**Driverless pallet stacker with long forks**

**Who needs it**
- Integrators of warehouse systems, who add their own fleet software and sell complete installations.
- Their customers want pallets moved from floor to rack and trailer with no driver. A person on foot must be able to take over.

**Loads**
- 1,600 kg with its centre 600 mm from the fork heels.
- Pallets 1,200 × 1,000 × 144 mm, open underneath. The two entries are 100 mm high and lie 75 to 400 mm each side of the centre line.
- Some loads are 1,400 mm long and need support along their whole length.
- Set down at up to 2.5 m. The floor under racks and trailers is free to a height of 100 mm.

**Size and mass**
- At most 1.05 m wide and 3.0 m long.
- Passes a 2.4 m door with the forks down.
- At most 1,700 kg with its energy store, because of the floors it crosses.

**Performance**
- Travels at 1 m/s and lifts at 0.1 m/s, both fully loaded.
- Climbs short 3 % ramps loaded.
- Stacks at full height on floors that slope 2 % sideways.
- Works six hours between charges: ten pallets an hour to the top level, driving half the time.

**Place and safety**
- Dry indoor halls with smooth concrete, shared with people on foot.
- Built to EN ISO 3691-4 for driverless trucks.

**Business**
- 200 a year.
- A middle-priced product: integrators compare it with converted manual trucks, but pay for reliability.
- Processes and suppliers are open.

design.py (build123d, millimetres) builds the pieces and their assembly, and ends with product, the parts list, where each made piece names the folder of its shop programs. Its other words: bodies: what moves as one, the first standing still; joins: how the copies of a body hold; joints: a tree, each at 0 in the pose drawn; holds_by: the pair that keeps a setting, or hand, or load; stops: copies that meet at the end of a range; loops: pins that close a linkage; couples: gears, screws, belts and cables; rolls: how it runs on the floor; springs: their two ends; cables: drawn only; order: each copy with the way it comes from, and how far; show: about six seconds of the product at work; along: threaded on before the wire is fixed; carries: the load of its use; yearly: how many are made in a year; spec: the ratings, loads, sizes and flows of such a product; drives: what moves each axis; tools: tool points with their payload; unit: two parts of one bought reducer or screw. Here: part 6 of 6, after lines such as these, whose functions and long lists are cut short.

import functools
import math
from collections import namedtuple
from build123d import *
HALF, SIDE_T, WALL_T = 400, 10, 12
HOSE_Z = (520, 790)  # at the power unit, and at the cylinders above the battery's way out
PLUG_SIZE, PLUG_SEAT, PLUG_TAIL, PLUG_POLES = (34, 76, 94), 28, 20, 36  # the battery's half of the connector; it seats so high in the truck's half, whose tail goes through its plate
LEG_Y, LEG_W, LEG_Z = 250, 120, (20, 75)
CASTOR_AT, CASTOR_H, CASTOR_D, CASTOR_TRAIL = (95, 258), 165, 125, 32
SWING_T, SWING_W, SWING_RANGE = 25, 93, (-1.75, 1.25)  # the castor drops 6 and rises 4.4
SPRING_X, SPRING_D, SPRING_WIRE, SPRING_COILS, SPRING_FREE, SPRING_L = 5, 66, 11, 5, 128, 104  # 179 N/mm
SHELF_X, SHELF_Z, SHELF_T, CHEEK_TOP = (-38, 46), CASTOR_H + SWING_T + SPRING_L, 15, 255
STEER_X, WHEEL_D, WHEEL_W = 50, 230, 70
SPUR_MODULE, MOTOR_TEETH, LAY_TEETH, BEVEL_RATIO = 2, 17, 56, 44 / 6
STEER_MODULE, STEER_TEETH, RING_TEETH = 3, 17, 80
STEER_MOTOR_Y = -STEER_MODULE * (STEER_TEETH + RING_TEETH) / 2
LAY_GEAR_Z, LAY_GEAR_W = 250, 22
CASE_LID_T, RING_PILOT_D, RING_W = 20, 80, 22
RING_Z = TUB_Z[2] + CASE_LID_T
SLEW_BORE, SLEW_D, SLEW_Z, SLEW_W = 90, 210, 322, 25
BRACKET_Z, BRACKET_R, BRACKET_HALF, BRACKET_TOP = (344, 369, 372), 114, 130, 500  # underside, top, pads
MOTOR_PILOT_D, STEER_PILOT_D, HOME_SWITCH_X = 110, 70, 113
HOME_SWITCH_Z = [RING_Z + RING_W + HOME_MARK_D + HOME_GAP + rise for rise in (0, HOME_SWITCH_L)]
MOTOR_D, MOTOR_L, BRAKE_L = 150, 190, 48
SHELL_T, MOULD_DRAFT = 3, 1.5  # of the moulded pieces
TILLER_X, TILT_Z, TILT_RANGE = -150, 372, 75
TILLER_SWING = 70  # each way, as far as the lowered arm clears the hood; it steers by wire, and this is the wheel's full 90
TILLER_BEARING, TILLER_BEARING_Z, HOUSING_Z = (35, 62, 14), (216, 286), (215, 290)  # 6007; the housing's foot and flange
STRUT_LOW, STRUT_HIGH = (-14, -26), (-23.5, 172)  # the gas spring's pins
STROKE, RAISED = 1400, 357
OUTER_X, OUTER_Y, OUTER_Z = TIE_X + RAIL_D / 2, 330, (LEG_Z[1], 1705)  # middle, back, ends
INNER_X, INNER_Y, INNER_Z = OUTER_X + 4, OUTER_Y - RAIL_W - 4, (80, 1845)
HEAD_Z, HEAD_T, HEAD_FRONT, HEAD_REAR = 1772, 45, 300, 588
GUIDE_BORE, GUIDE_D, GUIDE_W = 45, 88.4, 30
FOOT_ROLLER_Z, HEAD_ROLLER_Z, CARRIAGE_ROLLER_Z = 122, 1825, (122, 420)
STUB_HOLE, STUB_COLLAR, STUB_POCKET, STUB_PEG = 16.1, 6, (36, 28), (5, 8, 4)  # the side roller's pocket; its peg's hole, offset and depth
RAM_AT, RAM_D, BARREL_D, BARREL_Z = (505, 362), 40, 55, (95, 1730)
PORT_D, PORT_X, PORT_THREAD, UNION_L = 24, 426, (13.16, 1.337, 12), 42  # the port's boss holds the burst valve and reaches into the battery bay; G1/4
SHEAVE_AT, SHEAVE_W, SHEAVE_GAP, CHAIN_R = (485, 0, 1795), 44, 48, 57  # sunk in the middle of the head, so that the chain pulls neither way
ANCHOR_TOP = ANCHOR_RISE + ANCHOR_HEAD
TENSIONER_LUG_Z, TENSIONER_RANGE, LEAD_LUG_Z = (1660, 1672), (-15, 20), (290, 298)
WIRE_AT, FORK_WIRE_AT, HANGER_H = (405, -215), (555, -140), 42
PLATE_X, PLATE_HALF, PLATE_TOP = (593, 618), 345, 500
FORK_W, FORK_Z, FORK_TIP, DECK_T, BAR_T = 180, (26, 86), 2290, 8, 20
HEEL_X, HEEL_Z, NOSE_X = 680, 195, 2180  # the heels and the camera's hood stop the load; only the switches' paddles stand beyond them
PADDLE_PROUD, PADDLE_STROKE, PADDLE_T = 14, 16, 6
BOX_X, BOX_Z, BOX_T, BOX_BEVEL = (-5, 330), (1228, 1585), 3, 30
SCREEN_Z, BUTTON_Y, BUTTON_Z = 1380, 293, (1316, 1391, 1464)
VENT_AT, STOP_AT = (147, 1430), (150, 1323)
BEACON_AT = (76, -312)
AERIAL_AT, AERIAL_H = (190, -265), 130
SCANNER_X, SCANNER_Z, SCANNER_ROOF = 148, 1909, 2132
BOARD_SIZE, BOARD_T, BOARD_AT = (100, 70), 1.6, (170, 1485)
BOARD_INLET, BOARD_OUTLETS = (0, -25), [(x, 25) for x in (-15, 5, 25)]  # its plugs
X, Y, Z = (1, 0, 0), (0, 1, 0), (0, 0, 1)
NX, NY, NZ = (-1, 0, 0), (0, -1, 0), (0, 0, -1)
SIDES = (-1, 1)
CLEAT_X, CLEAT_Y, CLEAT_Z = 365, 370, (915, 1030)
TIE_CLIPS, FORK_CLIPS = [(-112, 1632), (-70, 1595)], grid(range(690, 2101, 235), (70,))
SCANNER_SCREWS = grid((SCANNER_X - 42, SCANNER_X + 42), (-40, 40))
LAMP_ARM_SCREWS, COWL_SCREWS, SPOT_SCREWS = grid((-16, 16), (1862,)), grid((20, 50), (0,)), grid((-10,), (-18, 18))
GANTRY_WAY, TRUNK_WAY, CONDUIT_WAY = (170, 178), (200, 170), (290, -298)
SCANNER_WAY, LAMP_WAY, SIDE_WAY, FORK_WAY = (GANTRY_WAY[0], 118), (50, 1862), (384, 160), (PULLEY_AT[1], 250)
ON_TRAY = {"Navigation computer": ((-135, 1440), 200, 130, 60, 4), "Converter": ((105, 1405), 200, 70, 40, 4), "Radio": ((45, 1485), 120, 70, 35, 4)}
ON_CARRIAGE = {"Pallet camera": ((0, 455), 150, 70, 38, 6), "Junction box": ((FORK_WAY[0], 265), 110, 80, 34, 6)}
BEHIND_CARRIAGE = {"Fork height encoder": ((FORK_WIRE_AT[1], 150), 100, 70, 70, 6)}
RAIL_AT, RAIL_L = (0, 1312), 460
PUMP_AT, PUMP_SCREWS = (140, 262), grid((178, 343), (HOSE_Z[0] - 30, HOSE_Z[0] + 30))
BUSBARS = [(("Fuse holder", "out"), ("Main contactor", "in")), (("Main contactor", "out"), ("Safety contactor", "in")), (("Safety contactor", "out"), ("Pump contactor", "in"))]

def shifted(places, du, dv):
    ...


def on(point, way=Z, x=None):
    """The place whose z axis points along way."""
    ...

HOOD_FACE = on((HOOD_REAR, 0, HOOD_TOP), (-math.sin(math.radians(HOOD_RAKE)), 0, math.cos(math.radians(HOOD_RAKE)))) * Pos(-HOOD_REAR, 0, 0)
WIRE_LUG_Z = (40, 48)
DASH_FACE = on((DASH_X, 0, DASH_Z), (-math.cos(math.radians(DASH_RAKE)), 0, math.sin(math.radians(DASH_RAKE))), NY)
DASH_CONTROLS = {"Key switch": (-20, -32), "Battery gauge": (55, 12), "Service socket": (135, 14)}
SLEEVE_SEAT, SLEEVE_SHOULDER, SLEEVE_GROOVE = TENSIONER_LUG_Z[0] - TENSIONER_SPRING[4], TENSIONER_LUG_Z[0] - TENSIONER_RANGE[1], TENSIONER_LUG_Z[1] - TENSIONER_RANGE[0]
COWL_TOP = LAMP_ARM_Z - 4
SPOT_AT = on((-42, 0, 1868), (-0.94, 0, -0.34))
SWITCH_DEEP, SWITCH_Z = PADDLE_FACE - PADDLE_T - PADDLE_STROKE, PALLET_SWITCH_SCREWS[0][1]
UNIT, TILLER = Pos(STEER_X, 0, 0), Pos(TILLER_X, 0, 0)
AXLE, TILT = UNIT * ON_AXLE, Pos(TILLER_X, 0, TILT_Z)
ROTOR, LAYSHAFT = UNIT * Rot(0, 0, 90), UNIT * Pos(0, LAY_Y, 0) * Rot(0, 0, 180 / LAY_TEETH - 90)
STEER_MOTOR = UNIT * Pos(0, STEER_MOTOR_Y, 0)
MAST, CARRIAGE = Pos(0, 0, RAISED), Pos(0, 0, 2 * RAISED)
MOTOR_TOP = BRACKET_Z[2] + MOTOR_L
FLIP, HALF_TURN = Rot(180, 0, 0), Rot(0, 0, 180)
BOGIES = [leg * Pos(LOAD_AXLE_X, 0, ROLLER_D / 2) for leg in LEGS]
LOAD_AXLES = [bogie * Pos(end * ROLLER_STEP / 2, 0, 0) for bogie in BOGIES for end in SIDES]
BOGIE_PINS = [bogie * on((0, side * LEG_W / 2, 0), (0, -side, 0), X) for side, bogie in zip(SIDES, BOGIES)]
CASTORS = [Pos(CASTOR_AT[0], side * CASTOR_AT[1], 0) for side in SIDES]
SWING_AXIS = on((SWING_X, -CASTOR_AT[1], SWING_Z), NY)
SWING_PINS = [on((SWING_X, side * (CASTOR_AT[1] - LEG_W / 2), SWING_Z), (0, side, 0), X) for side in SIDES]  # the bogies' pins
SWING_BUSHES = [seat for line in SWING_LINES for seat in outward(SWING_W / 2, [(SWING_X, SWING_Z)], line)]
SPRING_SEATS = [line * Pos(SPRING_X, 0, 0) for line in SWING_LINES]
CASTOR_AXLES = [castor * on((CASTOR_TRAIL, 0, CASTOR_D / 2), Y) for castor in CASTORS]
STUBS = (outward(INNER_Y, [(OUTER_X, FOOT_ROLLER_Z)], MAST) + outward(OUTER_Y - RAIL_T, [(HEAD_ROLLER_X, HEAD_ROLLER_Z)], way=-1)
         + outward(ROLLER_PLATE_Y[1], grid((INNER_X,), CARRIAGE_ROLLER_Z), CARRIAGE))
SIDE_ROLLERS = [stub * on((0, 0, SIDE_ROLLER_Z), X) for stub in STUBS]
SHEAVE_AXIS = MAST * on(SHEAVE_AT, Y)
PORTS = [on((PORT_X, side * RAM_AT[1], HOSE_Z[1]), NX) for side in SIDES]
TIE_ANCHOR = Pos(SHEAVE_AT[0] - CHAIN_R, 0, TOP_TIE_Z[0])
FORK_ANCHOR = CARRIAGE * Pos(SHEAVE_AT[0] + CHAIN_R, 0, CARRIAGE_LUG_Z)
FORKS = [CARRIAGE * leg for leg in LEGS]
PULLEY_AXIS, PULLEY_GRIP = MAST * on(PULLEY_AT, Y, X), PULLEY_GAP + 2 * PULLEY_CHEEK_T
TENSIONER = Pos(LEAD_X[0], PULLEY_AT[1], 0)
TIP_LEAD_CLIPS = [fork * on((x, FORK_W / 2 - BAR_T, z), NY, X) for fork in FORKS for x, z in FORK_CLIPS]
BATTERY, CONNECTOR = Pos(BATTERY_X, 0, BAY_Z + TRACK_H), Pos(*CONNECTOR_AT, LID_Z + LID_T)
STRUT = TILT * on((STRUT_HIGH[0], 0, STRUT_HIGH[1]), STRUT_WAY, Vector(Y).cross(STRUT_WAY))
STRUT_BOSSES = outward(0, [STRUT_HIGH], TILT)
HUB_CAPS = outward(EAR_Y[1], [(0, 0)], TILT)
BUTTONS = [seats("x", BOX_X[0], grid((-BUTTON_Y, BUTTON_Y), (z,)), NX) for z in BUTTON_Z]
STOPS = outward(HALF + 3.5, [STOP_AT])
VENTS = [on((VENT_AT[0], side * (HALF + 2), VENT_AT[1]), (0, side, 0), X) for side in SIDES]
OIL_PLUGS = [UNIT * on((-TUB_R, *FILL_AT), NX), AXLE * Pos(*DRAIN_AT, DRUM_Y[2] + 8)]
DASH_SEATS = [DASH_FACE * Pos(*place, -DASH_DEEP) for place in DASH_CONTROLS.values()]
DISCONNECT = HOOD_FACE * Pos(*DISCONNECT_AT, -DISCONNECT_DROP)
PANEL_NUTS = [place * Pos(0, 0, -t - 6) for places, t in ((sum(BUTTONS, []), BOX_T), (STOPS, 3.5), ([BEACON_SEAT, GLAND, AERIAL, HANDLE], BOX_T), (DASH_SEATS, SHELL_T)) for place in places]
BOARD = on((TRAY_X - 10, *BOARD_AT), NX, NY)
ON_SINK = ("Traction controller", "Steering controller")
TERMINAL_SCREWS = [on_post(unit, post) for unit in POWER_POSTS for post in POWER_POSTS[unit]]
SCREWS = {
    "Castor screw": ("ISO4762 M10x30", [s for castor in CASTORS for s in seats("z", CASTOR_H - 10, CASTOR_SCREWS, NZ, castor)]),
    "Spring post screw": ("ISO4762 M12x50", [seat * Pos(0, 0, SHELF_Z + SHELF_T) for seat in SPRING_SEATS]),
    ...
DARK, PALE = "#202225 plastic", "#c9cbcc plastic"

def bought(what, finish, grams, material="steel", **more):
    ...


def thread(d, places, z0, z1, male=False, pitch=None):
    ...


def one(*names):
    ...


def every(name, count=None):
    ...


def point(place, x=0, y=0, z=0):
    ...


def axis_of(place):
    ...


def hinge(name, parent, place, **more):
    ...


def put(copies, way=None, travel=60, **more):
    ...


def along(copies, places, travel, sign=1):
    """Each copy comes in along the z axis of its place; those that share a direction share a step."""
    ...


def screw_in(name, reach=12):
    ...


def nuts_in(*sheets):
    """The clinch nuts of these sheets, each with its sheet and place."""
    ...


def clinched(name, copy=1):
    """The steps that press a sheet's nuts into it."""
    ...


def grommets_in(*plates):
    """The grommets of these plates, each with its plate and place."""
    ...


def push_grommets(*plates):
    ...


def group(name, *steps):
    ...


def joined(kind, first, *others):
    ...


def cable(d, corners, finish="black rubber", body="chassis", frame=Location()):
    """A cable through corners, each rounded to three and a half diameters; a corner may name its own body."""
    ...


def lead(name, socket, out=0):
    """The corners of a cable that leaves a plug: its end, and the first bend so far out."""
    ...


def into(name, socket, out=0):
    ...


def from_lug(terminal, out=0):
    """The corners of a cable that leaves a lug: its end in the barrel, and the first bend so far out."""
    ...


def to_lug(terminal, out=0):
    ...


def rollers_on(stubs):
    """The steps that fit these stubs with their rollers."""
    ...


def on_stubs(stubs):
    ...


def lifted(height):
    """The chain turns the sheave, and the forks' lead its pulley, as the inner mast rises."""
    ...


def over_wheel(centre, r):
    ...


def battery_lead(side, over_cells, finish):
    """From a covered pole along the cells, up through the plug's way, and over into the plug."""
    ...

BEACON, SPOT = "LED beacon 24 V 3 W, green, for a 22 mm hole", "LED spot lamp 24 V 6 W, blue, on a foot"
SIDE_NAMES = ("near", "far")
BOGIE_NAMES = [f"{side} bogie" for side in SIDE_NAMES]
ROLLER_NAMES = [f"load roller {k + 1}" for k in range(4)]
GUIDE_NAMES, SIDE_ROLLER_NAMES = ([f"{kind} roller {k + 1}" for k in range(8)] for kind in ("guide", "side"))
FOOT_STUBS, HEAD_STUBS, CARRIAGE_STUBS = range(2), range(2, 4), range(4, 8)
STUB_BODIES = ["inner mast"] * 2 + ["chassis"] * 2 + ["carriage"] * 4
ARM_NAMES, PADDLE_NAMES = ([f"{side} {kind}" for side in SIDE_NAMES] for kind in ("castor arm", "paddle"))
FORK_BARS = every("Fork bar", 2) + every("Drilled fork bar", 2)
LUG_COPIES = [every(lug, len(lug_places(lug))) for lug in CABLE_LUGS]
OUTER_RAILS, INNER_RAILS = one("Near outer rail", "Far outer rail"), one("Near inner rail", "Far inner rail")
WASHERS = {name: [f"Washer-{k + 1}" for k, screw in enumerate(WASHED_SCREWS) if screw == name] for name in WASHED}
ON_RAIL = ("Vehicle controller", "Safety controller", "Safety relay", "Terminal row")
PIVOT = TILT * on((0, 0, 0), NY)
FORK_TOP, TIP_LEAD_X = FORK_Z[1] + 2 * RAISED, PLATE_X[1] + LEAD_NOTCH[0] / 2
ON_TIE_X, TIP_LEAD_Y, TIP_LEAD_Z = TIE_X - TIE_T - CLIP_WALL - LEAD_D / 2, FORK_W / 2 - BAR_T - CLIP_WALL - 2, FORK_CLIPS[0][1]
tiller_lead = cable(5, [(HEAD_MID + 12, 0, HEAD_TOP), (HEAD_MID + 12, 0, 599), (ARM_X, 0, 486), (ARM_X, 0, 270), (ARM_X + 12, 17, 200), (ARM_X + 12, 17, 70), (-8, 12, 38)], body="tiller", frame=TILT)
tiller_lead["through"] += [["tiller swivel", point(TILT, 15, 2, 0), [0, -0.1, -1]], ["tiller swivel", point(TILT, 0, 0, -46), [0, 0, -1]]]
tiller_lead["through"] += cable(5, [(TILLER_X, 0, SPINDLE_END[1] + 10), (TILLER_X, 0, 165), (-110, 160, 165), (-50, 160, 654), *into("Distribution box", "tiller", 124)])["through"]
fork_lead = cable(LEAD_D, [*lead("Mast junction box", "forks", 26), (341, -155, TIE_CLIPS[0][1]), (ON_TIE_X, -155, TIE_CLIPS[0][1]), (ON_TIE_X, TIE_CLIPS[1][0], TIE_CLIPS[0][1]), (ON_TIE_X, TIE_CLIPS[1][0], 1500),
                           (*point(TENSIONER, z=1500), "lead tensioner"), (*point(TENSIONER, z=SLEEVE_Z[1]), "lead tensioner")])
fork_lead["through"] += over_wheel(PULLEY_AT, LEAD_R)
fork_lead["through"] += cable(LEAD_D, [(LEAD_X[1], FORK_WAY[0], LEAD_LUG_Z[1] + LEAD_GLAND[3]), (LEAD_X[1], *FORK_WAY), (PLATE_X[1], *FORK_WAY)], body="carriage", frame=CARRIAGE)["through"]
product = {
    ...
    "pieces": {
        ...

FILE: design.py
        "Board standoff": bought("hexagon standoff M3 x 10, male and female", "brass", 2, "brass", threads=thread(3, [(0, 0)], 0, -5, True) + thread(3, [(0, 0)], 10, 2)),
        "Navigation scanner": bought("laser navigation scanner 360 degrees, 24 V 36 W", "#45484c paint", 2400, "aluminium", threads=thread(6, shifted(SCANNER_SCREWS, -SCANNER_X, 0), 0, 12)),
        "Obstacle camera": bought("3D obstacle camera 24 V 6 W", DARK, 450, "aluminium", threads=thread(5, COWL_SCREWS, COWL_TOP - SHELL_T, COWL_TOP - SHELL_T - 12)),
        "Spot lamp": bought(SPOT, "#20226a paint", 380, "aluminium"), "Spot lamp lens": bought(SPOT, "#6a78ff plastic", 40, "PC"),
    },
    "bodies": {
        "chassis": one("Bulkhead"),
        "steering": one("Gear case", "Case cover", "Cover O-ring", "Wheel shaft seal", "Sealing cap", "Case lid", "Ring gear", "Motor nose seal", "Slewing bearing inner ring") + every("Wheel bearing cup", 2)
                    + one("Lower layshaft cup", "Upper layshaft cup") + every("Layshaft shim", 2) + every("Case dowel", 2) + every("Oil plug", 2) + every("Cover screw") + every("Case screw") + every("Home mark screw") + every("Inner ring screw"),
        "drive wheel": one("Wheel shaft", "Crown wheel", "Crown wheel key", "Shaft end washer", "Shaft end screw", "Drive wheel", "Drive tyre") + every("Wheel bearing cone", 2) + every("Crown wheel shim", 2) + every("Wheel screw"),
        "layshaft": one("Bevel pinion shaft", "Layshaft nut", "Layshaft key", "Layshaft gear", "Lower layshaft cone", "Upper layshaft cone"),
        "traction rotor": one("Traction motor rotor", "Motor key", "Motor pinion", "Pinion circlip", "Brake disc"),
        "steering pinion": one("Steering motor shaft", "Steering key", "Steering pinion", "Pinion washer", "Pinion screw"),
        "inner mast": one("Near inner rail", "Far inner rail", "Inner tie", "Mast head", "Chain guard", "Sheave pin", "Sheave circlip") + every("Sheave cheek", 2) + every("Sheave shim", 2)
                      + one("Wire hanger", "Lead keeper", "Pulley pin", "Pulley pin clip") + every("Pulley cheek", 2) + every("Sheave block screw")
                      + every("Sheave bearing inner ring", 2) + every("Lift cylinder ram", 2) + every("Ram screw") + every("Back flange", 2) + every("Head lug", 2) + every("Mast head screw") + on_stubs(FOOT_STUBS),
        "sheave": one("Sheave") + every("Sheave bearing outer ring", 2),
        "lead pulley": one("Lead pulley"),
        "lead tensioner": one("Tensioner sleeve", "Tensioner circlip", "Lead gland"),
        "carriage": one("Carriage plate", "Carriage lug", "Stop bar", "Camera hood", *ON_CARRIAGE, *BEHIND_CARRIAGE) + ["Chain anchor-2", "Anchor nut-3", "Anchor nut-4", grommets_in("Carriage plate")[0][0]] + FORK_BARS + every("Fork nose", 4)
                    + ["Lead lug-1", "Lead gland-2"] + every("Tip lead clip", len(TIP_LEAD_CLIPS))
                    + [c for n in ("Roller plate", "Fork deck", "Pallet switch", "Fork tip sensor") for c in every(n, 2)] + every("Carriage unit screw") + every("Tip sensor screw")
                    + on_stubs(CARRIAGE_STUBS),
        **{name: [copy] for name, copy in zip(GUIDE_NAMES, every("Guide roller", 8))},
        **{name: [copy] for name, copy in zip(SIDE_ROLLER_NAMES, every("Side roller", 8))},
        **{name: [copy] for name, copy in zip(PADDLE_NAMES, every("Pallet paddle", 2))},
        "castor arms": every("Swing arm", 2) + every("Castor plate", 2) + every("Swing arm bush", 4) + every("Castor screw") + one("Anti-roll bar") + every("Anti-roll packer", 2) + every("Anti-roll bar screw"),
        **{name: every("Rocker", 4)[2 * k:2 * k + 2] + every("Roller axle", 4)[2 * k:2 * k + 2] for k, name in enumerate(BOGIE_NAMES)},
        **{name: [copy] for name, copy in zip(ROLLER_NAMES, every("Load roller", 4))},
        **{f"{side} castor": [f"Castor fork-{k + 1}"] for k, side in enumerate(SIDE_NAMES)},
        **{f"{side} castor wheel": [f"Castor wheel-{k + 1}"] for k, side in enumerate(SIDE_NAMES)},
        "tiller swivel": one("Tiller spindle", "Spindle circlip", "Stop lug", "Tilt pin", "Lower clevis pin", "Clevis pin clip") + every("Hub cap screw") + WASHERS["Hub cap screw"]
                         + [c for n in ("Tiller bearing inner ring", "Tiller ear", "Gas spring lug", "Hub cap") for c in every(n, 2)],
        "tiller": one("Tiller arm", "Tiller shin", "Upper clevis pin", "Tiller yoke", "Tiller grip", "Tiller switch") + ["Clevis pin clip-2"] + every("Tiller cheek", 2) + every("Tiller bush", 2)
                  + every("Gas spring boss", 2) + every("Yoke screw") + every("Grip screw") + every("Switch screw"),
        "gas spring": one("Gas spring tube"),
        "gas spring rod": one("Gas spring rod"),
    },
    "joins": [
        # MAG fillet welds; the box's and the gantry's seams are dressed flush
        *joined("weld", "Bulkhead-1", *one("Near side plate", "Far side plate", "Bay floor", "Skirt"), *every("Leg", 2), *every("Swing cheek", 4), *every("Hood lug", 2)),
        *joined("weld", "Rear wall-1", *one("Near side plate", "Far side plate", "Bay floor"), *every("Leg", 2)),
        *joined("weld", "Console-1", "Skirt-1", *every("Stop pin", 2)), ["Hood lug-1", "Disconnect bracket-1", "weld"], ["Leg-1", "Wire lug-1", "weld"],
        *[[f"Swing cheek-{k + 1}", f"Castor shelf-{k // 2 + 1}", "weld"] for k in range(4)],
        *[[f"Leg cheek-{k + 1}", f"{name}-{k // 2 + 1}", "weld"] for k in range(4) for name in ("Leg", "Leg toe")],
        *[join for k, name in enumerate(OUTER_RAILS, 1) for join in joined("weld", name, *every("Mast tie", 2), "Top tie-1", f"Cylinder foot-{k}", f"Head roller plate-{k}")],
        *joined("weld", "Top tie-1", *one("Chain lug", "Tensioner lug")), *[[f"Head roller plate-{k}", f"Roller stub-{k + 2}", "weld"] for k in (1, 2)],
        *[join for k, name in enumerate(INNER_RAILS, 1) for join in joined("weld", name, "Inner tie-1", f"Back flange-{k}", f"Roller stub-{k}")],
        *joined("weld", "Mast head-1", "Wire hanger-1", *every("Pulley cheek", 2), *every("Head lug", 2)), *joined("weld", "Lead keeper-1", *every("Pulley cheek", 2)),
        *joined("weld", "Chain guard-1", *every("Sheave cheek", 2)),
        *joined("weld", "Stop bar-1", *every("Roller plate", 2)),
        *joined("weld", "Carriage plate-1", "Carriage lug-1", "Lead lug-1", "Stop bar-1", "Camera hood-1", *every("Roller plate", 2), *FORK_BARS, *every("Fork deck", 2)),
        *[[f"Roller plate-{k // 2 + 1}", f"Roller stub-{k + 5}", "weld"] for k in range(4)],
        *[join for k in (1, 2) for join in joined("weld", f"Fork deck-{k}", f"Fork bar-{k}", f"Drilled fork bar-{k}", f"Fork nose-{2 * k - 1}", f"Fork nose-{2 * k}")],
        *joined("weld", "Tiller spindle-1", "Stop lug-1", *every("Tiller ear", 2), *every("Gas spring lug", 2)), *joined("weld", "Tiller arm-1", *every("Gas spring boss", 2)),
        *[join for k in (1, 2) for join in joined("weld", f"Tiller cheek-{k}", "Tiller arm-1", "Tiller shin-1")],
        *joined("weld", "Bumper deck-1", *every("Bumper lug", 6)), ["Guard roof-1", "Scanner guard-1", "weld"],
        *joined("weld", "Box shell-1", "Box floor-1", "Box roof-1", "Front drip strip-1"), ["Box back-1", "Rear drip strip-1", "weld"],
        *[join for name in one("Gantry front", "Gantry rear") for join in joined("weld", name, *one("Gantry foot", "Gantry band", "Gantry lining"))],
        *[[f"Roller axle-{k + 1}", f"Rocker-{k // 2 * 2 + n}", "press"] for k in range(4) for n in (1, 2)],
        *[[f"Roller stub-{k + 1}", f"{name}-{k + 1}", "press"] for k in range(8) for name in ("Guide roller inner ring", "Side roller holder")],
        *joined("press", "Top tie-1", *every("Lead clip", 2)), *joined("press", "Battery-1", *every("Pole cover", 2)),
        *[[f"Drilled fork bar-{k // len(FORK_CLIPS) + 1}", clip, "press"] for k, clip in enumerate(every("Tip lead clip", len(TIP_LEAD_CLIPS)))],
        *[[f"Swing arm-{k // 2 + 1}", f"Swing arm bush-{k + 1}", "press"] for k in range(4)],
        *joined("press", "Gear case-1", "Wheel shaft seal-1", "Wheel bearing cup-1", "Lower layshaft cup-1", *every("Case dowel", 2)),
        *joined("press", "Case cover-1", "Wheel bearing cup-2", "Sealing cap-1"), ["Ring gear-1", "Motor nose seal-1", "press"],
        *joined("press", "Wheel shaft-1", *every("Wheel bearing cone", 2)), *joined("press", "Bevel pinion shaft-1", *one("Lower layshaft cone", "Upper layshaft cone")),
        *joined("press", "Traction motor rotor-1", "Motor pinion-1", "Brake disc-1"),  # the brake's disc slides on a splined hub that is keyed to the shaft
        *joined("press", "Sheave-1", *every("Sheave bearing outer ring", 2)), *joined("press", "Tiller housing-1", *every("Tiller bearing outer ring", 2)),
        *[[sheet, nut, "press"] for nut, sheet, _ in nuts_in()],
        *joined("press", "Tiller spindle-1", *every("Tiller bearing inner ring", 2)), ["Case lid-1", "Upper layshaft cup-1", "press"],
        *[[f"Tiller cheek-{k}", f"Tiller bush-{k}", "press"] for k in (1, 2)],
        *[[plate, grommet, "press"] for grommet, plate, _ in grommets_in()],
        ["Beacon base-1", "Beacon lens-1", "glue"], ["Spot lamp-1", "Spot lamp lens-1", "glue"],  # the lamps are bought sealed, with their lenses bonded on
        ["Hood-1", "Dash-1", "glue"], *joined("glue", "Bumper deck-1", *every("No-step mark", 4)), *joined("rests", "Battery-1", *every("Battery track", 2)),
        ["Battery plug-1", "Battery socket-1", "rests"],  # its sprung contacts keep it in
        *joined("clamp", "DIN rail-1", *one(*ON_RAIL)),
    ],

    "joints": [
        hinge("steering", "chassis", UNIT * Pos(0, 0, SLEW_Z + SLEW_W / 2), range=[-90, 90]),
        hinge("drive wheel", "steering", AXLE),
        hinge("layshaft", "steering", LAYSHAFT * Pos(0, 0, LAY_GEAR_Z)),
        hinge("traction rotor", "steering", ROTOR * Pos(0, 0, BRACKET_Z[2])),
        hinge("steering pinion", "chassis", STEER_MOTOR * Pos(0, 0, RING_Z + RING_W)),
        {"name": "lift", "type": "slide", "on": "chassis", "moves": "inner mast", "at": [OUTER_X, 0, HEAD_ROLLER_Z], "axis": Z, "range": [-RAISED, STROKE - RAISED]},
        {"name": "forks", "type": "slide", "on": "inner mast", "moves": "carriage", "at": [INNER_X, 0, 2 * RAISED + CARRIAGE_ROLLER_Z[1]], "axis": Z, "range": [-RAISED, STROKE - RAISED]},
        hinge("sheave", "inner mast", SHEAVE_AXIS),
        hinge("lead pulley", "inner mast", PULLEY_AXIS),
        {"name": "lead tensioner", "type": "slide", "on": "chassis", "moves": "lead tensioner", "at": point(TENSIONER, z=TENSIONER_LUG_Z[0]), "axis": Z, "range": list(TENSIONER_RANGE), "holds_by": "load"},
        *[hinge(name, body, stub * Pos(0, 0, STUB_COLLAR + GUIDE_W / 2)) for name, body, stub in zip(GUIDE_NAMES, STUB_BODIES, STUBS)],
        *[hinge(*roller) for roller in zip(SIDE_ROLLER_NAMES, STUB_BODIES, SIDE_ROLLERS)],
        *[{"name": name, "type": "slide", "on": "carriage", "moves": name, "at": point(fork, PLATE_X[1] + SWITCH_DEEP, 0, SWITCH_Z), "axis": X, "range": [-PADDLE_STROKE, 0], "holds_by": "load"}
          for name, fork in zip(PADDLE_NAMES, FORKS)],
        *[hinge(name, "chassis", bogie * on((0, 0, 0), Y), range=[-5, 5], holds_by="load") for name, bogie in zip(BOGIE_NAMES, BOGIES)],  # the floor sets the rocker's angle
        *[hinge(name, BOGIE_NAMES[k // 2], axle * on((0, 0, 0), Y)) for k, (name, axle) in enumerate(zip(ROLLER_NAMES, LOAD_AXLES))],
        hinge("castor arms", "chassis", SWING_AXIS, range=list(SWING_RANGE)),
        *[hinge(f"{side} castor", "castor arms", castor * Pos(0, 0, CASTOR_H - 20)) for side, castor in zip(SIDE_NAMES, CASTORS)],
        *[hinge(f"{side} castor wheel", f"{side} castor", axle) for side, axle in zip(SIDE_NAMES, CASTOR_AXLES)],
        hinge("tiller swivel", "chassis", TILLER * Pos(0, 0, TILLER_BEARING_Z[1]), range=[-TILLER_SWING, TILLER_SWING]),
        hinge("tiller", "tiller swivel", PIVOT, range=[0, TILT_RANGE], holds_by="hand"),  # let go, the gas spring lifts it to its upper stop
        hinge("gas spring", "tiller", TILT * on((STRUT_HIGH[0], 0, STRUT_HIGH[1]), NY)),
        {"name": "gas spring rod", "type": "slide", "on": "gas spring", "moves": "gas spring rod", "at": point(STRUT, z=100), "axis": axis_of(STRUT), "range": [-44, 0]},
    ],
    "loops": [{"between": ["gas spring rod", "tiller swivel"], "at": point(TILT, STRUT_LOW[0], 0, STRUT_LOW[1]), "axis": Y}],
    "stops": [
        *[{"joint": "tiller swivel", "at": end, "between": ["Stop lug-1", pin]} for end, pin in zip((-TILLER_SWING, TILLER_SWING), every("Stop pin", 2))],
        *[{"joint": "tiller", "at": end, "between": ["Tiller cheek-1", "Tiller spindle-1"]} for end in (0, TILT_RANGE)],
        *[{"joint": "lift", "at": end, "between": ["Lift cylinder ram-1", "Lift cylinder barrel-1"]} for end in (-RAISED, STROKE - RAISED)],
        *[{"joint": "castor arms", "at": end, "between": [f"Swing arm-{k + 1}", stop]} for k in (0, 1) for end, stop in zip(SWING_RANGE, (f"Spring post-{k + 1}", f"Swing cheek-{2 * k + 1}"))],
        *[{"joint": "lead tensioner", "at": end, "between": [stop, "Tensioner lug-1"]} for end, stop in zip(TENSIONER_RANGE, one("Tensioner circlip", "Tensioner sleeve"))],
        *[{"joint": name, "at": end, "between": [f"Pallet paddle-{k}", f"Pallet switch-{k}"]} for k, name in enumerate(PADDLE_NAMES, 1) for end in (-PADDLE_STROKE, 0)],
    ],
    "springs": [*[{"copy": f"Castor spring-{k + 1}", "from": ["castor arms", point(seat, z=SHELF_Z - SPRING_L)], "to": ["chassis", point(seat, z=SHELF_Z)]} for k, seat in enumerate(SPRING_SEATS)],
                {"copy": "Tensioner spring-1", "from": ["lead tensioner", point(TENSIONER, z=SLEEVE_SEAT)], "to": ["chassis", point(TENSIONER, z=TENSIONER_LUG_Z[0])]}],
    "couples": [
        {"follows": "layshaft", "drive": "drive wheel", "ratio": BEVEL_RATIO, "between": ["Bevel pinion shaft-1", "Crown wheel-1"], "unit": True},  # bought as a lapped pair; its teeth are drawn as cones
        {"follows": "traction rotor", "drive": "layshaft", "ratio": -LAY_TEETH / MOTOR_TEETH, "between": ["Motor pinion-1", "Layshaft gear-1"]},
        {"follows": "steering pinion", "drive": "steering", "ratio": -RING_TEETH / STEER_TEETH, "between": ["Steering pinion-1", "Ring gear-1"]},
        {"follows": "forks", "drive": "lift", "ratio": 1, "cable": True},
    ],
    "drives": [
        {"joint": "drive wheel", "by": one("Traction motor stator", "Traction motor rotor"), "rated": 135, "peak": 400, "speed": 595, "brake": True, "with": "steering"},
        {"joint": "steering", "by": one("Steering motor", "Steering motor shaft"), "rated": 200, "peak": 450, "speed": 75},
        # Both cylinders, at 180 and 210 bar. There is no brake: the closed check and lowering valves hold the load
        {"joint": "lift", "by": one("Lift cylinder barrel", "Lift cylinder ram"), "rated": 45200, "peak": 52700, "speed": 60, "brake": True},
    ],
    "tools": [{"on": "Fork deck-1", "at": [HEEL_X + 600, -LEG_Y, FORK_TOP], "payload_kg": 800}, {"on": "Fork deck-2", "at": [HEEL_X + 600, LEG_Y, FORK_TOP], "payload_kg": 800}],
    "carries": [{"on": every("Fork deck", 2), "newtons": 15700}],
    "rolls": {"along": X, "driven_by": "drive wheel",
              "wheels": [["drive wheel", "Drive tyre-1"], *zip(ROLLER_NAMES, every("Load roller", 4)), *[[f"{side} castor wheel", f"Castor wheel-{k + 1}"] for k, side in enumerate(SIDE_NAMES)]]},
    # Supply: the 24 V 270 Ah battery, two-wire, on 50 mm2 leads through its 320 A plug, the 350 A disconnect and the 250 A fuse.
    # Power rail, 24 V 250 A, on busbars through the main and the safety contactor in series: traction controller (motor 1.5 kW on three 25 mm2 leads, and one
    #   output of the encoder), steering controller (on a 25 mm2 pair to its own 40 A fuse; motor and encoder in one cable), pump contactor
    #   (3 kW, 165 A). While the pump runs, traction is held to 60 A of battery current, so that the rail stays under its fuse.
    # Return: the battery's minus ends on the traction controller, whose two minus posts take the pump's return (50 mm2) and the steering controller's
    #   (25 mm2); the control rail's return (6 mm2) joins that at the steering controller. Neither the chassis nor a bus lead carries any of it.
    # Control rail, 24 V 12 A at most, from the 30 A fuse on 6 mm2 to the distribution box. The key switch (2 A fuse) carries only the coil of its 40 A relay. Behind that:
    #   15 A fuse: the converter, 6.4 A. 10 A fuse: safety units 21 W, brake 30 W, three contactor coils 45 W and lowering valve 25 W, 5 A with all on.
    #   At the box plug in the dash, the tiller, its angle sensor, home switch, brake, the encoder's second output, lowering valve, contactor coils, safety scanners,
    #   contact edge and CAN. The 36-core trunk takes them from its 37-pole connector to the control box; the converter has two 1 mm2 cores each way, the 10 A branch one.
    # Isolated rail, 24 V 6 A, from the converter: computer (navigation scanner, obstacle camera, screen, radio), vehicle controller (buttons; by the
    #   conduit both height encoders, fork sensors and pallet camera), two fans (the near one blows in, the far one out), and the output board (beacon, spot lamp, and the horn by way of the trunk).
    # Safety controller: each stop button, each scanner and the contact edge has its own two-channel input; the traction encoder and the steering
    #   angle choose the scanners' fields. One output drops each of the two contactors, whose mirror contacts it checks before every start;
    #   two more drop the safety relay, whose contacts feed the plus ends of the brake, the pump contactor's coil and the lowering valve.
    # Their minus ends run from the distribution box to the traction controller's three drivers, with a fourth core for the freewheel diodes. It works each
    #   on its own as the vehicle controller asks over CAN, and sets the lowering speed by the valve's current.
    # Lowering stops when the forks' encoder lags twice the mast's by 10 mm: the forks are caught, and the chain is going slack.
    "cables": [
        # BL644 leaf chain, from the outer mast over the sheave to the carriage; drawn round
        {"d": 18, "finish": "blackened steel", "through": [["chassis", point(TIE_ANCHOR, z=ANCHOR_TOP), Z], *over_wheel(SHEAVE_AT, CHAIN_R), ["carriage", point(FORK_ANCHOR, z=ANCHOR_TOP), NZ]]},
        # Hydraulic hoses, G1/4; they cross the bay above the battery's way out
        cable(12, [(130, 318, HOSE_Z[0]), (130, RAM_AT[1] + 4, HOSE_Z[0]), (130, RAM_AT[1], HOSE_Z[1]), point(PORTS[1], z=UNION_L)]),
        cable(12, [(100, 200, HOSE_Z[0]), (100, 140, HOSE_Z[0]), (100, 186, 670), (100, 186, 797), (340, 186, 797), point(PORTS[0], z=UNION_L + 44), point(PORTS[0], z=UNION_L)]),
        # The battery's own leads, which stay on it with their plug
        battery_lead(-1, 150, "red rubber"), battery_lead(1, 20, "black rubber"),
        # Power rail
        cable(13, [*[point(CONNECTOR, 0, -PLUG_POLES / 2, -z) for z in (PLUG_TAIL, 70)], (150, -252, 822), point(DISCONNECT, 28, -17, -52)], "red rubber"),
        cable(13, [point(DISCONNECT, 28, 14, -38), *to_lug("fuse", 50)], "red rubber"),
        cable(13, [*from_lug("plus to pump", 64), (30, PUMP_AT[1], 750), (78, PUMP_AT[1], 750)], "red rubber"),
        cable(13, [*from_lug("plus to traction", 48), (42, -258, 720), *to_lug("traction plus", 46)], "red rubber"),
        cable(10, [*from_lug("plus to steering", 40), *to_lug("steering plus", 40)], "red rubber"),
        *[cable(10, [*from_lug(phase, 25 + 12 * k), (125, -100 + 18 * k, 548 - 16 * k), (125, -36, 548 - 16 * k)]) for k, phase in enumerate("UVW")],
        cable(9, [*lead("Steering controller", "motor", 47), (STEER_X, STEER_MOTOR_Y, 670), (STEER_X, STEER_MOTOR_Y, 596)]),
        # Returns
        cable(13, [*[point(CONNECTOR, 0, PLUG_POLES / 2, -z) for z in (PLUG_TAIL, 70)], (82, -182, 815), (72, -305, 700), (30, -305, 560), *to_lug("battery minus", 58)]),
        cable(13, [(78, PUMP_AT[1], 705), (10, PUMP_AT[1], 705), (5, -282, 705), *to_lug("minus to pump", 86)]),
        cable(10, [*from_lug("minus to steering", 62), *to_lug("steering minus", 62)]),
        cable(6, [*from_lug("minus to control", 40), *to_lug("control minus", 25)]),
        # Control rail
        cable(6, [*from_lug("plus to control", 23), *to_lug("control plus", 20)], "red rubber"),
        cable(5, [(21, 0, 628), (-25, 0, 628), (-25, -218, 628), *into("Traction controller", "encoder", 122)]),
        cable(5, [(64.7, -25, 630), *into("Distribution box", "encoder")]),
        cable(5, [(97, -1, MOTOR_TOP + BRAKE_L), *into("Distribution box", "brake", 38)]),
        cable(6, [*lead("Distribution box", "bus", 35), (80, -150, 692), *into("Steering controller", "bus out", 32)]),
        cable(6, [*lead("Steering controller", "bus in", 40), *into("Traction controller", "bus", 25)]),
        cable(6, [*lead("Traction controller", "drivers", 122), (-25, -242, 678), *into("Distribution box", "drivers", 160)]),
        *[cable(5, [*lead("Distribution box", socket, 55), *into(name, "coil", 20)]) for socket, name in (("main", "Main contactor"), ("safety", "Safety contactor"), ("pump", "Pump contactor"))],
        cable(4, [*lead("Distribution box", "horn", 30), (105, -1, 810), (165, -1, 810)]),
        cable(4, [(STEER_X + HOME_SWITCH_X, 0, HOME_SWITCH_Z[1]), (STEER_X + HOME_SWITCH_X, 0, 490), *into("Distribution box", "home switch", 30)]),
        cable(5, [(30, 282, HOSE_Z[0]), (0, 282, HOSE_Z[0]), (0, 200, 600), *into("Distribution box", "valve", 84)]),
        *[cable(4, [point(seat, x, 0, z) for seat, x, z in ((a, -4, -40), (a, -4, -58), (b, 4, -58), (b, 4, -40))]) for a, b in zip(DASH_SEATS[1:], DASH_SEATS)],
        cable(6, [point(DASH_SEATS[0], -4, 0, -40), point(DASH_SEATS[0], -4, 0, -70), (-58, -100, 660), (-58, -100, 450), (-58, -25, 450), *into("Distribution box", "dash", 193)]),
        tiller_lead,
        cable(4, [(TILLER_X, 28, 203), (TILLER_X, 100, 203), (-120, 178, 215), (-45, 178, 654), *into("Distribution box", "angle sensor", 110)]),
        cable(6, [(-202, 374, 215), (-138, 310, 215), (-125, 290, 330), (-30, 215, 560), (-20, 130, 630), *into("Distribution box", "front scanner", 114)]),
        cable(4, [(-270.1, 442.1, 88), (-146, 318, 88), (-108, 335, 200), (-95, 332, 330), (-55, 195, 560), (-40, 110, 615), (25, 40, 620), (78, 40, 620), *into("Distribution box", "edge", 26)]),
        cable(6, [(437, -432, 160), (SIDE_WAY[0], -432, 160), (SIDE_WAY[0], -340, 160), (290, -340, 230), (100, -340, 230), (100, -335, 622), *into("Distribution box", "side scanner", 30)]),
        cable(14, [*lead("Distribution box", "trunk", 50), (55, 115, 830), (CLEAT_X, 115, 830), (CLEAT_X, CLEAT_Y, 830), (CLEAT_X, CLEAT_Y, 1080), (300, CLEAT_Y, 1160),
                   (*TRUNK_WAY, 1165), (*TRUNK_WAY, RAIL_AT[1]), (260, TRUNK_WAY[1], RAIL_AT[1])]),
        # Isolated rail, in the box
        cable(6, [(260, 141, 1322), (206, 141, 1322), *into("Converter", "in", 24)]),
        cable(6, [*lead("Converter", "out", 44), *into("Navigation computer", "supply", 24)]),
        cable(6, [*lead("Navigation computer", "bus", 24), (186, -99, 1335), (232, -99, 1335)]),
        cable(6, [*lead("Navigation computer", "radio", 24), (188, -195, 1470), *into("Radio", "computer", 40)]),
        cable(4, [(*AERIAL_AT, BOX_Z[1] - 15), (*AERIAL_AT, 1545), *into("Radio", "aerial", 34)]),
        cable(6, [(37, -50, 1387), (70, -50, 1387), (70, -50, 1520), (110, -123, 1520), *into("Navigation computer", "screen", 100)]),  # with a loop for the door
        *[cable(6, [(275, a, 1312), (275, b, 1312)]) for a, b in ((-70, -60), (30, 39.5), (84.5, 100))],
        cable(6, [(260, 118, 1322), (205, 118, 1322), point(BOARD, *BOARD_INLET, 95), point(BOARD, *BOARD_INLET, BOARD_T)]),
        *[cable(5, [(STOP_AT[0], side * (HALF - 36.5), STOP_AT[1]), (STOP_AT[0], 25 * side - 15, STOP_AT[1]), (200, 25 * side - 15, STOP_AT[1])]) for side in SIDES],
        *[cable(4, [(35, side * BUTTON_Y, z), (75 + 12 * k, side * BUTTON_Y, z), *[(x, side * (7 + 14 * k) - 150, 1290) for x in (75 + 12 * k, 232)]]) for side in SIDES for k, z in enumerate(BUTTON_Z)],
        *[cable(4, [(VENT_AT[0], side * (HALF - 34), 1473), (VENT_AT[0], side * 300, 1473), (130, y, 1473), (175, y, 1300), (260, y, 1300)]) for side, y in zip(SIDES, (108, 192))],
        cable(4, [(*BEACON_AT, 1545), (*BEACON_AT, 1520), (240, -250, 1530), (240, 100, 1530), point(BOARD, *BOARD_OUTLETS[2], 55), point(BOARD, *BOARD_OUTLETS[2], BOARD_T)]),
        cable(4, [point(BOARD, *BOARD_OUTLETS[1], BOARD_T), point(BOARD, *BOARD_OUTLETS[1], 60), (240, 230, 1440), (280, 230, 1325), (280, 200, 1325)]),
        cable(7, [(SCANNER_X + 66, 26, 1940), (SCANNER_X + 66, 70, 1940), (GANTRY_WAY[0], 118, 1935), (GANTRY_WAY[0], 118, 1864), (GANTRY_WAY[0], 170, 1850), (GANTRY_WAY[0], 170, 1540),
                  (GANTRY_WAY[0], -147, 1500), *into("Navigation computer", "scanner", 40)]),
        cable(5, [(62, 0, 1772), (90, 0, 1772), (90, 0, 1730), (165, 0, 1730), (165, 0, 1555), (150, -171, 1530), *into("Navigation computer", "camera", 50)]),
        cable(4, [point(SPOT_AT, z=-52), point(SPOT_AT, z=-75), (90, 50, 1862), (180, 50, 1862), (180, 185, 1862), point(BOARD, *BOARD_OUTLETS[0], 120), point(BOARD, *BOARD_OUTLETS[0], BOARD_T)]),
        # To the mast, and through the tensioner and over its own pulley to the forks
        cable(14, [(285, -210, 1330), (*CONDUIT_WAY, 1330), (*CONDUIT_WAY, 1630), (270, CONDUIT_WAY[1], 1745), *into("Mast junction box", "conduit", 73)]),
        cable(5, [*lead("Mast junction box", "encoder", 22), *into("Height encoder", "bus", 22)]),
        {"d": 1.5, "finish": "stainless steel", "through": [["chassis", [*WIRE_AT, 1652], Z], ["inner mast", [*WIRE_AT, HEAD_Z - HANGER_H + RAISED], Z]]},
        {"d": 1.5, "finish": "stainless steel", "through": [["chassis", [*FORK_WIRE_AT, WIRE_LUG_Z[1]], Z], ["carriage", point(CARRIAGE, *FORK_WIRE_AT, 115), Z]]},
        fork_lead,
        *[cable(5, corners, body="carriage", frame=CARRIAGE) for corners in (
            [*lead("Pallet camera", "lead", 26), *into("Junction box", "camera")],
            [*lead("Junction box", "far fork", LEG_Y - 204), (635, LEG_Y, HEEL_Z)], [*lead("Junction box", "near fork", LEG_Y + 46), (635, -LEG_Y, HEEL_Z)],
            [*lead("Junction box", "encoder", 116), (558, -70, 250), *into("Fork height encoder", "bus", 25)])],
        *[cable(4, [(TIP_LEAD_X, 65, FORK_Z[1] + 26), (TIP_LEAD_X, TIP_LEAD_Y, TIP_LEAD_Z), (FORK_CLIPS[-1][0] + 18, TIP_LEAD_Y, TIP_LEAD_Z), (NOSE_X - 12, 0, 73), (FORK_TIP - 62, 0, 73)], body="carriage", frame=fork) for fork in FORKS],
    ],
    "order": [
        group("chassis",
              put("Bulkhead"), put(every("Leg", 2), X), put("Bay floor", Z, 900), put("Rear wall", Z, 900), put("Near side plate", NY), put("Far side plate", Y),
              put(every("Swing cheek", 4), NX), put(every("Castor shelf", 2), Z), put("Skirt", NX, 460), put("Console", Z), put(every("Stop pin", 2), Z, 30),
              put(every("Hood lug", 2), NX), put("Disconnect bracket", Y), put("Wire lug", Y),
              put(every("Leg cheek", 4), X, 230), put(every("Leg toe", 2), Z)),
        put("@chassis"), *push_grommets("Bulkhead", "Rear wall", "Near side plate", "Skirt"),
        *[step for k in (0, 1) for step in (
            group(BOGIE_NAMES[k], put([f"Rocker-{2 * k + 1}"]), put(every("Roller axle", 4)[2 * k:2 * k + 2], Y), put(every("Load roller", 4)[2 * k:2 * k + 2], Y, 100), put([f"Rocker-{2 * k + 2}"], Y)),
            put("@" + BOGIE_NAMES[k], Z, 100))],
        *along(every("Bogie pin", 2), BOGIE_PINS, 130, -1), put(every("Bogie pin clip", 2), NX, 30),
        *[group(name, put([f"Swing arm-{k + 1}"]), *along(every("Swing arm bush", 4)[2 * k:2 * k + 2], SWING_BUSHES[2 * k:], 20), put([f"Castor spring-{k + 1}"], Z)) for k, name in enumerate(ARM_NAMES)],
        *[put("@" + name, NZ, 300) for name in ARM_NAMES], *along(every("Bogie pin", 4)[2:], SWING_PINS, 130, -1), put(every("Bogie pin clip", 4)[2:], NZ, 30),
        put(every("Spring post", 2), NZ, 170), *screw_in("Spring post screw"),
        *[put([f"{name}-{k}" for name in ("Castor plate", "Castor fork", "Castor wheel")], NZ, 170) for k in (1, 2)], *screw_in("Castor screw", 150),
        # The layshaft's taper bearings come apart: each cone is pressed on the shaft and each cup into its seat, over its gauged shim, so no roller bears the press.
        group("layshaft", put("Bevel pinion shaft"), put("Lower layshaft cone", Z, 100), put("Layshaft nut", Z, 90),
              put("Layshaft key", Plane(LAYSHAFT).x_dir, 12), put("Layshaft gear", Z), put("Upper layshaft cone", Z)),
        group("case lid", put("Case lid"), put(["Layshaft shim-2"], NZ), put("Upper layshaft cup", NZ)),
        group("case cover", put("Case cover"), put(["Wheel bearing cone-2", "Wheel bearing cup-2"], Y), put("Cover O-ring", NY, 20)),
        # The lid and the ring gear's pilot are bedded in liquid gasket; the case is filled with gear oil up to its front plug.
        group("drive unit",
              put("Gear case"), put(["Wheel bearing cone-1", "Wheel bearing cup-1"], NY), put("Wheel shaft seal", NY), put("Wheel shaft", NY, 130),
              put("Crown wheel shim", Y, 100), put("Crown wheel key", X, 12), put("Crown wheel", Y, 100), put(["Crown wheel shim-2"], Y),
              put("@case cover", Y), *screw_in("Cover screw"), *along(every("Oil plug", 2), OIL_PLUGS, 20),
              put("Shaft end washer", Y), *screw_in("Shaft end screw"), put("Sealing cap", Y), put("Layshaft shim", Z, 90), put("Lower layshaft cup", Z, 90), put("@layshaft", Z, 130), put(every("Case dowel", 2), Z),
              put("@case lid", Z), *screw_in("Case screw"), put("Ring gear", Z), *screw_in("Home mark screw"), put("Motor nose seal", Z),
              put(one("Slewing bearing inner ring", "Slewing bearing outer ring"), Z), *screw_in("Inner ring screw"), put("Drive bracket", Z), *screw_in("Outer ring screw"),
              put("Steering home switch", Z, 200), put("Switch nut", Z, 160), put(one("Drive wheel", "Drive tyre"), NY, 100), *screw_in("Wheel screw")),
        put(every("Battery track", 2), Z, 100), *screw_in("Track screw"), put("Battery stop", Z, 100), put(every("Battery stop screw")[::2], Z, 30),
        put("Near pedestal plate", NY), put("Far pedestal plate", Y), *screw_in("Pedestal screw", 140),
        put("Hydraulic power unit", path=[[-4, 0, 0], [0, -PUMP_AT[1], 0], [0, 0, 720]]), *screw_in("Power unit screw"),
        put("Heat sink plate", path=[[-30, 0, 0], [0, 150, 0], [0, 0, 650]]), *[put(name, path=[[-20, 0, 0], [0, 150, 0], [0, 0, 650]]) for name in ON_SINK], *screw_in("Controller screw"),
        put("@drive unit", Z, 900), *screw_in("Bracket screw"),
        group("traction motor", put(one("Traction motor stator", "Traction motor rotor")), put("Motor key", Y, 12), put("Motor pinion", NZ), put("Pinion circlip", NZ, 15),
              put(one("Brake magnet", "Brake disc"), Z, 100), *screw_in("Brake screw"), put("Traction encoder", Z), *screw_in("Encoder screw")),
        group("steering motor", put(one("Steering motor", "Steering motor shaft")), put("Steering key", NY, 12), put("Steering pinion", NZ), put("Pinion washer", NZ), *screw_in("Pinion screw")),
        put("@traction motor", path=[[0, 0, 140], [-300, 0, 0]]), put("@steering motor", path=[[0, 0, 100], [-300, 0, 0]]), *screw_in("Motor screw"),
        put("Distribution box", path=[[-20, 0, 0], [0, 0, 300]]), put(one("Fuse holder", "Main contactor", "Safety contactor", "Pump contactor", "Horn"), NX), *screw_in("Contactor screw"),
        put(every("Busbar", len(BUSBARS)), NX, 400), put(LUG_COPIES[0], path=[[-15, 0, 0], [0, -15, 0], [-400, 0, 0]]), *[put(copies, NX, 400) for copies in LUG_COPIES[1:]],
        put(every("Terminal screw", len(TERMINAL_SCREWS)), NX, 400),
        group("inner mast", put("Inner tie"), put("Near inner rail", NY), put("Far inner rail", Y),
              *[put([f"Back flange-{k + 1}", f"Roller stub-{k + 1}"], (0, side, 0)) for k, side in enumerate(SIDES)], *rollers_on(FOOT_STUBS)),
        # The two masts are put together lying on the bench; the inner one goes in from the foot.
        group("mast", put("Mast tie"), put(OUTER_RAILS, X), put(["Mast tie-2", "Top tie-1"], NX), put(one("Chain lug", "Tensioner lug"), NX), put(every("Head roller plate", 2), Z),
              *[put([f"Cylinder foot-{k + 1}"], (0, side, 0)) for k, side in enumerate(SIDES)],
              *along(every("Roller stub", 4)[2:], STUBS[2:], 30), *rollers_on(HEAD_STUBS),
              *[put([f"Roller guard-{k + 1}"], (0, -side, 0)) for k, side in enumerate(SIDES)], *screw_in("Roller guard screw"), put("@inner mast", NZ, 2200),
              put(every("Thrust pad", 2), NX, 30), put(every("Thrust pad nut", 2), NX, 30)),
        put("@mast", X, 200), *screw_in("Mast screw"),
        # Each cylinder comes in from the side and then forward, its port through the tie and the rear wall; its union is done up in the open bay.
        *[put([f"Lift cylinder barrel-{k}", f"Lift cylinder ram-{k}"], path=[[50, 0, 0], [0, side * 100, 0]]) for k, side in enumerate(SIDES, 1)], *screw_in("Cylinder foot screw"),
        *[put([f"Cylinder strap-{k}"], (0, side, 0), 70) for k, side in enumerate(SIDES, 1)], *screw_in("Strap screw"), put(every("Hose union", 2), NX, 30),
        group("connector plate", *clinched("Connector plate"), *push_grommets("Connector plate"), put("Battery socket", Z), *screw_in("Battery plug screw")),
        put("@connector plate", Z), *screw_in("Connector plate screw"),
        # The battery comes with its leads, pole covers and plug, and is charged in place through that plug. To change it, the lid comes off; the plug is pulled
        # and let down through its way on to the cells, where it lies 12 under the hatch's edge; hatch and far stop come off, and it rolls on to a trolley. No pole is touched.
        group("battery", put("Battery"), put(every("Pole cover", 2), Z, 30)),
        put("@battery", Y, 760), put(["Battery stop-2"], path=[[0, 0, 25], [0, 150, 0]]), put(every("Battery stop screw")[1::2], path=[[0, 0, 36], [0, 150, 0]]), put("Battery hatch", Y), *screw_in("Hatch screw"),
        put("Battery plug", Z), put(every("Cable cleat", 2), NY), *screw_in("Cleat screw"), put("Battery lid", path=[[0, 0, 45], [-500, 0, 0]]), *screw_in("Lid screw"),
        put(one("Height encoder", "Mast junction box"), NX), *screw_in("Wire encoder screw"),
        group("tensioner", put("Tensioner sleeve"), put("Lead gland", NZ, 20), put("Tensioner spring", Z, 100)),
        put("@tensioner", NZ), put("Tensioner circlip", Z, 15), put(every("Lead clip", 2), NX, 15),
        put(["Anchor nut-1"], Z), put("Chain anchor", Z, 90), put(["Anchor nut-2"], NZ),
        group("carriage", put("Carriage plate"), put(FORK_BARS, X), put(every("Fork deck", 2), Z, 130), put(every("Fork nose", 4), NZ),
              put(every("Roller plate", 2) + one("Carriage lug", "Lead lug"), NX), put("Stop bar", NX), put("Camera hood", Z, 100), *along(every("Roller stub", 8)[4:], STUBS[4:], 30), *rollers_on(CARRIAGE_STUBS),
              put(one(*ON_CARRIAGE), X, 100), put(one(*BEHIND_CARRIAGE), NX, 100), *[put([f"Pallet switch-{k}", f"Pallet paddle-{k}"], X, 100) for k in (1, 2)],
              *screw_in("Carriage unit screw", 50), put(every("Fork tip sensor", 2), NZ), *screw_in("Tip sensor screw"),
              *push_grommets("Carriage plate"), put(["Lead gland-2"], Z, 20), put(every("Tip lead clip", len(TIP_LEAD_CLIPS)), NY, 15),
              put(["Anchor nut-3"], Z), put(["Chain anchor-2"], Z, 90), put(["Anchor nut-4"], NZ)),
        group("sheave", put("Sheave"), *[put([f"Sheave bearing inner ring-{k + 1}", f"Sheave bearing outer ring-{k + 1}"], (0, side, 0), 30) for k, side in enumerate(SIDES)]),
        group("sheave block", put("Chain guard"), put("Sheave cheek", NY), put(["Sheave cheek-2"], Y),
              put("@sheave", NZ, 150), put(every("Sheave shim", 2), X, 120), put("Sheave pin", NY, 100), put("Sheave circlip", Y, 15)),
        group("mast head", put("Mast head"), put(every("Head lug", 2) + one("Wire hanger"), NZ), put(every("Pulley cheek", 2), Z), put("Lead keeper", Z, 100),
              put("Lead pulley", NZ, 150), put("Pulley pin", NY, 70), put("Pulley pin clip", NX, 20), put("@sheave block", Z, 100), *screw_in("Sheave block screw")),
        put("@carriage", Z, 1600), put("@mast head", Z, 200), *screw_in("Mast head screw"), *screw_in("Ram screw"),
        put("Mast guard", path=[[-22, 0, 0], [0, -800, 0]]), put(WASHERS["Mast guard screw"], NX, 20), *screw_in("Mast guard screw"),
        group("tiller housing", put("Tiller housing"), put(["Tiller bearing inner ring-1", "Tiller bearing outer ring-1"], NZ, 30), put(["Tiller bearing inner ring-2", "Tiller bearing outer ring-2"], Z, 30)),
        put("@tiller housing", NZ), *screw_in("Housing screw"),
        group("hood", put("Hood"), put("Dash", axis_of(DASH_FACE)), *along(one(*DASH_CONTROLS), DASH_SEATS, 60), *along(every("Panel nut", len(PANEL_NUTS))[-3:], DASH_SEATS, 50, -1)),
        put("Disconnect switch", axis_of(DISCONNECT * FLIP)), put("Disconnect knob", axis_of(DISCONNECT)),
        # In service the hood lifts off over the lowered tiller, once the two hub caps are off; the dash's one lead has a loop for that, and a plug.
        put("@hood", path=[[0, 0, 120], [-400, 0, 0]]), put(WASHERS["Hood screw"], axis_of(HOOD_FACE), 20), *screw_in("Hood screw"),

        *along(every("Panel spacer", 4), SCREWS["Panel screw"][1], 40), put("Near side panel", NY), put("Far side panel", Y), *screw_in("Panel screw"),
        group("tiller arm", put("Tiller arm"), *along(every("Gas spring boss", 2), STRUT_BOSSES, 30), put(every("Tiller cheek", 2), NZ), put("Tiller shin", NX), put(["Tiller bush-1"], NY, 20), put(["Tiller bush-2"], Y, 20)),
        group("tiller", put("Tiller spindle"), put(every("Gas spring lug", 2), Z), put(every("Tiller ear", 2), Z), put("Stop lug", X, 20),
              put(one("Gas spring tube", "Gas spring rod"), Z), put("Lower clevis pin", NY), put("Clevis pin clip", NX, 20), put("@tiller arm", Z, 260), put("Tilt pin", NY, 100),
              put("Upper clevis pin", NY, 70), put(["Clevis pin clip-2"], NX, 20), *along(every("Hub cap", 2), HUB_CAPS, 30), *along(WASHERS["Hub cap screw"], HUB_CAPS, 40), *screw_in("Hub cap screw", 30),
              put("Tiller yoke", Z), *screw_in("Yoke screw"), put("Tiller grip", Z, 130), *screw_in("Grip screw", 30), put("Tiller switch", Z, 90), *screw_in("Switch screw")),
        put("@tiller", Z, 140), put("Spindle circlip", NZ, 30), put("Tiller angle sensor", NZ, 30), *screw_in("Angle sensor screw"),
        # The anti-roll bar is screwed up with both arms on their lower stops.
        put(every("Anti-roll packer", 2), NZ, 170), put("Anti-roll bar", NZ, 170), *screw_in("Anti-roll bar screw"),
        group("scanner guard", put("Scanner guard"), put("Guard roof", Z)),
        group("front scanner", *clinched("Scanner post"), put("Front safety scanner", NX, 110), put("@scanner guard", NX, 130), *screw_in("Front scanner screw")),
        group("bumper", put("Bumper deck"), put(every("Bumper lug", 6), NZ), put(every("No-step mark", 4), Z, 30), put("@front scanner", Z), *screw_in("Guard screw")),
        put("@bumper", NX, 800), *screw_in("Bumper screw"), put("Contact edge", NX, 950), *screw_in("Edge screw"),
        group("side scanner", *clinched("Scanner cage"), put("Side safety scanner", NY, 70), *screw_in("Side scanner screw"), put("Cage bar", NY, 70), *screw_in("Cage bar screw")),
        put("@side scanner", NY), *screw_in("Cage screw"),
        group("front door", put("Front door"), put("Screen frame", NX), put("Touch screen", X), *screw_in("Screen screw"),
              put(one("Door handle", "Stylus holder"), NX, 30), put([f"Panel nut-{len(PANEL_NUTS) - 3}"], X, 30)),
        group("box back", put("Box back"), put("Rear drip strip", X)),
        group("equipment", *clinched("Equipment plate"), put(one(*ON_TRAY, "DIN rail"), NX), *screw_in("Equipment screw"),
              *[put(name, Y, 480) for name in ON_RAIL], put(every("Board standoff", 4), NX), put("Output board", NX), *screw_in("Board screw")),
        group("navigation scanner", put("Scanner bracket"), put("Navigation scanner", Y, 160), *screw_in("Scanner screw")),
        group("lamp arm", put("Lamp arm"), put("Camera cowl", NZ), put("Obstacle camera", NZ, 120), *screw_in("Cowl screw"), put(one("Spot lamp", "Spot lamp lens"), Z), *screw_in("Spot lamp screw")),
        *[group(name.lower(), *clinched(name)) for name in ("Gantry band", "Gantry front", "Box roof")],
        *[group(f"{side} door", *clinched("Side door", k + 1)) for k, side in enumerate(SIDE_NAMES)],
        group("gantry", put("Gantry foot"), put("Gantry rear", Z), put("Gantry lining", NX), put("@gantry band", Z), put("@gantry front", NX), *push_grommets("Gantry band", "Gantry front", "Gantry foot")),
        group("control box", *clinched("Box shell"), put("Box floor", NZ), put("@box roof", Z), put("Front drip strip", NX), *push_grommets("Box floor"),
              *along([c for name in ("Push button", "Selector switch", "Pilot lamp") for c in every(name, 2)], sum(BUTTONS, []), 60),
              put("@near door", NY), put("@far door", Y), *screw_in("Side door screw"), *along(every("Filter fan", 2), VENTS, 50), *screw_in("Fan screw"),
              *along(every("Stop button collar", 2), STOPS, 20), *along(every("Emergency stop button", 2), STOPS, 60),
              put(one("Beacon base", "Beacon lens"), Z), put(one("Conduit gland", "Aerial"), Z), *along(every("Panel nut", len(PANEL_NUTS) - 4), PANEL_NUTS, 45, -1),
              put("@front door", NX), *screw_in("Front door screw"), put("@equipment", X, 220), *screw_in("Equipment plate screw"), put("@box back", X), *screw_in("Back screw")),
        put("@control box", Z, 100), *screw_in("Box screw"), put("@gantry", Z), *screw_in("Gantry screw"),
        put("Levelling plate", Z), put(every("Levelling spacer", 4), Z), put("@navigation scanner", Z), *screw_in("Levelling screw"), put("@lamp arm", NX), *screw_in("Lamp arm screw"),
    ],
    "show": [
        {"move": lifted(-RAISED), "seconds": 1},
        {"move": {"drive wheel": 500}, "seconds": 1.2},
        {"move": lifted(STROKE - RAISED), "seconds": 2},
        {"move": lifted(0), "seconds": 1.2},
        {"move": {"drive wheel": 0}, "seconds": 1},
        {"move": {"steering": 72, "tiller swivel": 56, "tiller": 50}, "seconds": 0.8},
        {"move": {"steering": 0, "tiller swivel": 0, "tiller": 0}, "seconds": 0.8},
    ],
    "spec": {"size": [2700, 980, None], "grams": 1500000, "volts": 24, "watts": 4900, "run_hours": 6},
}
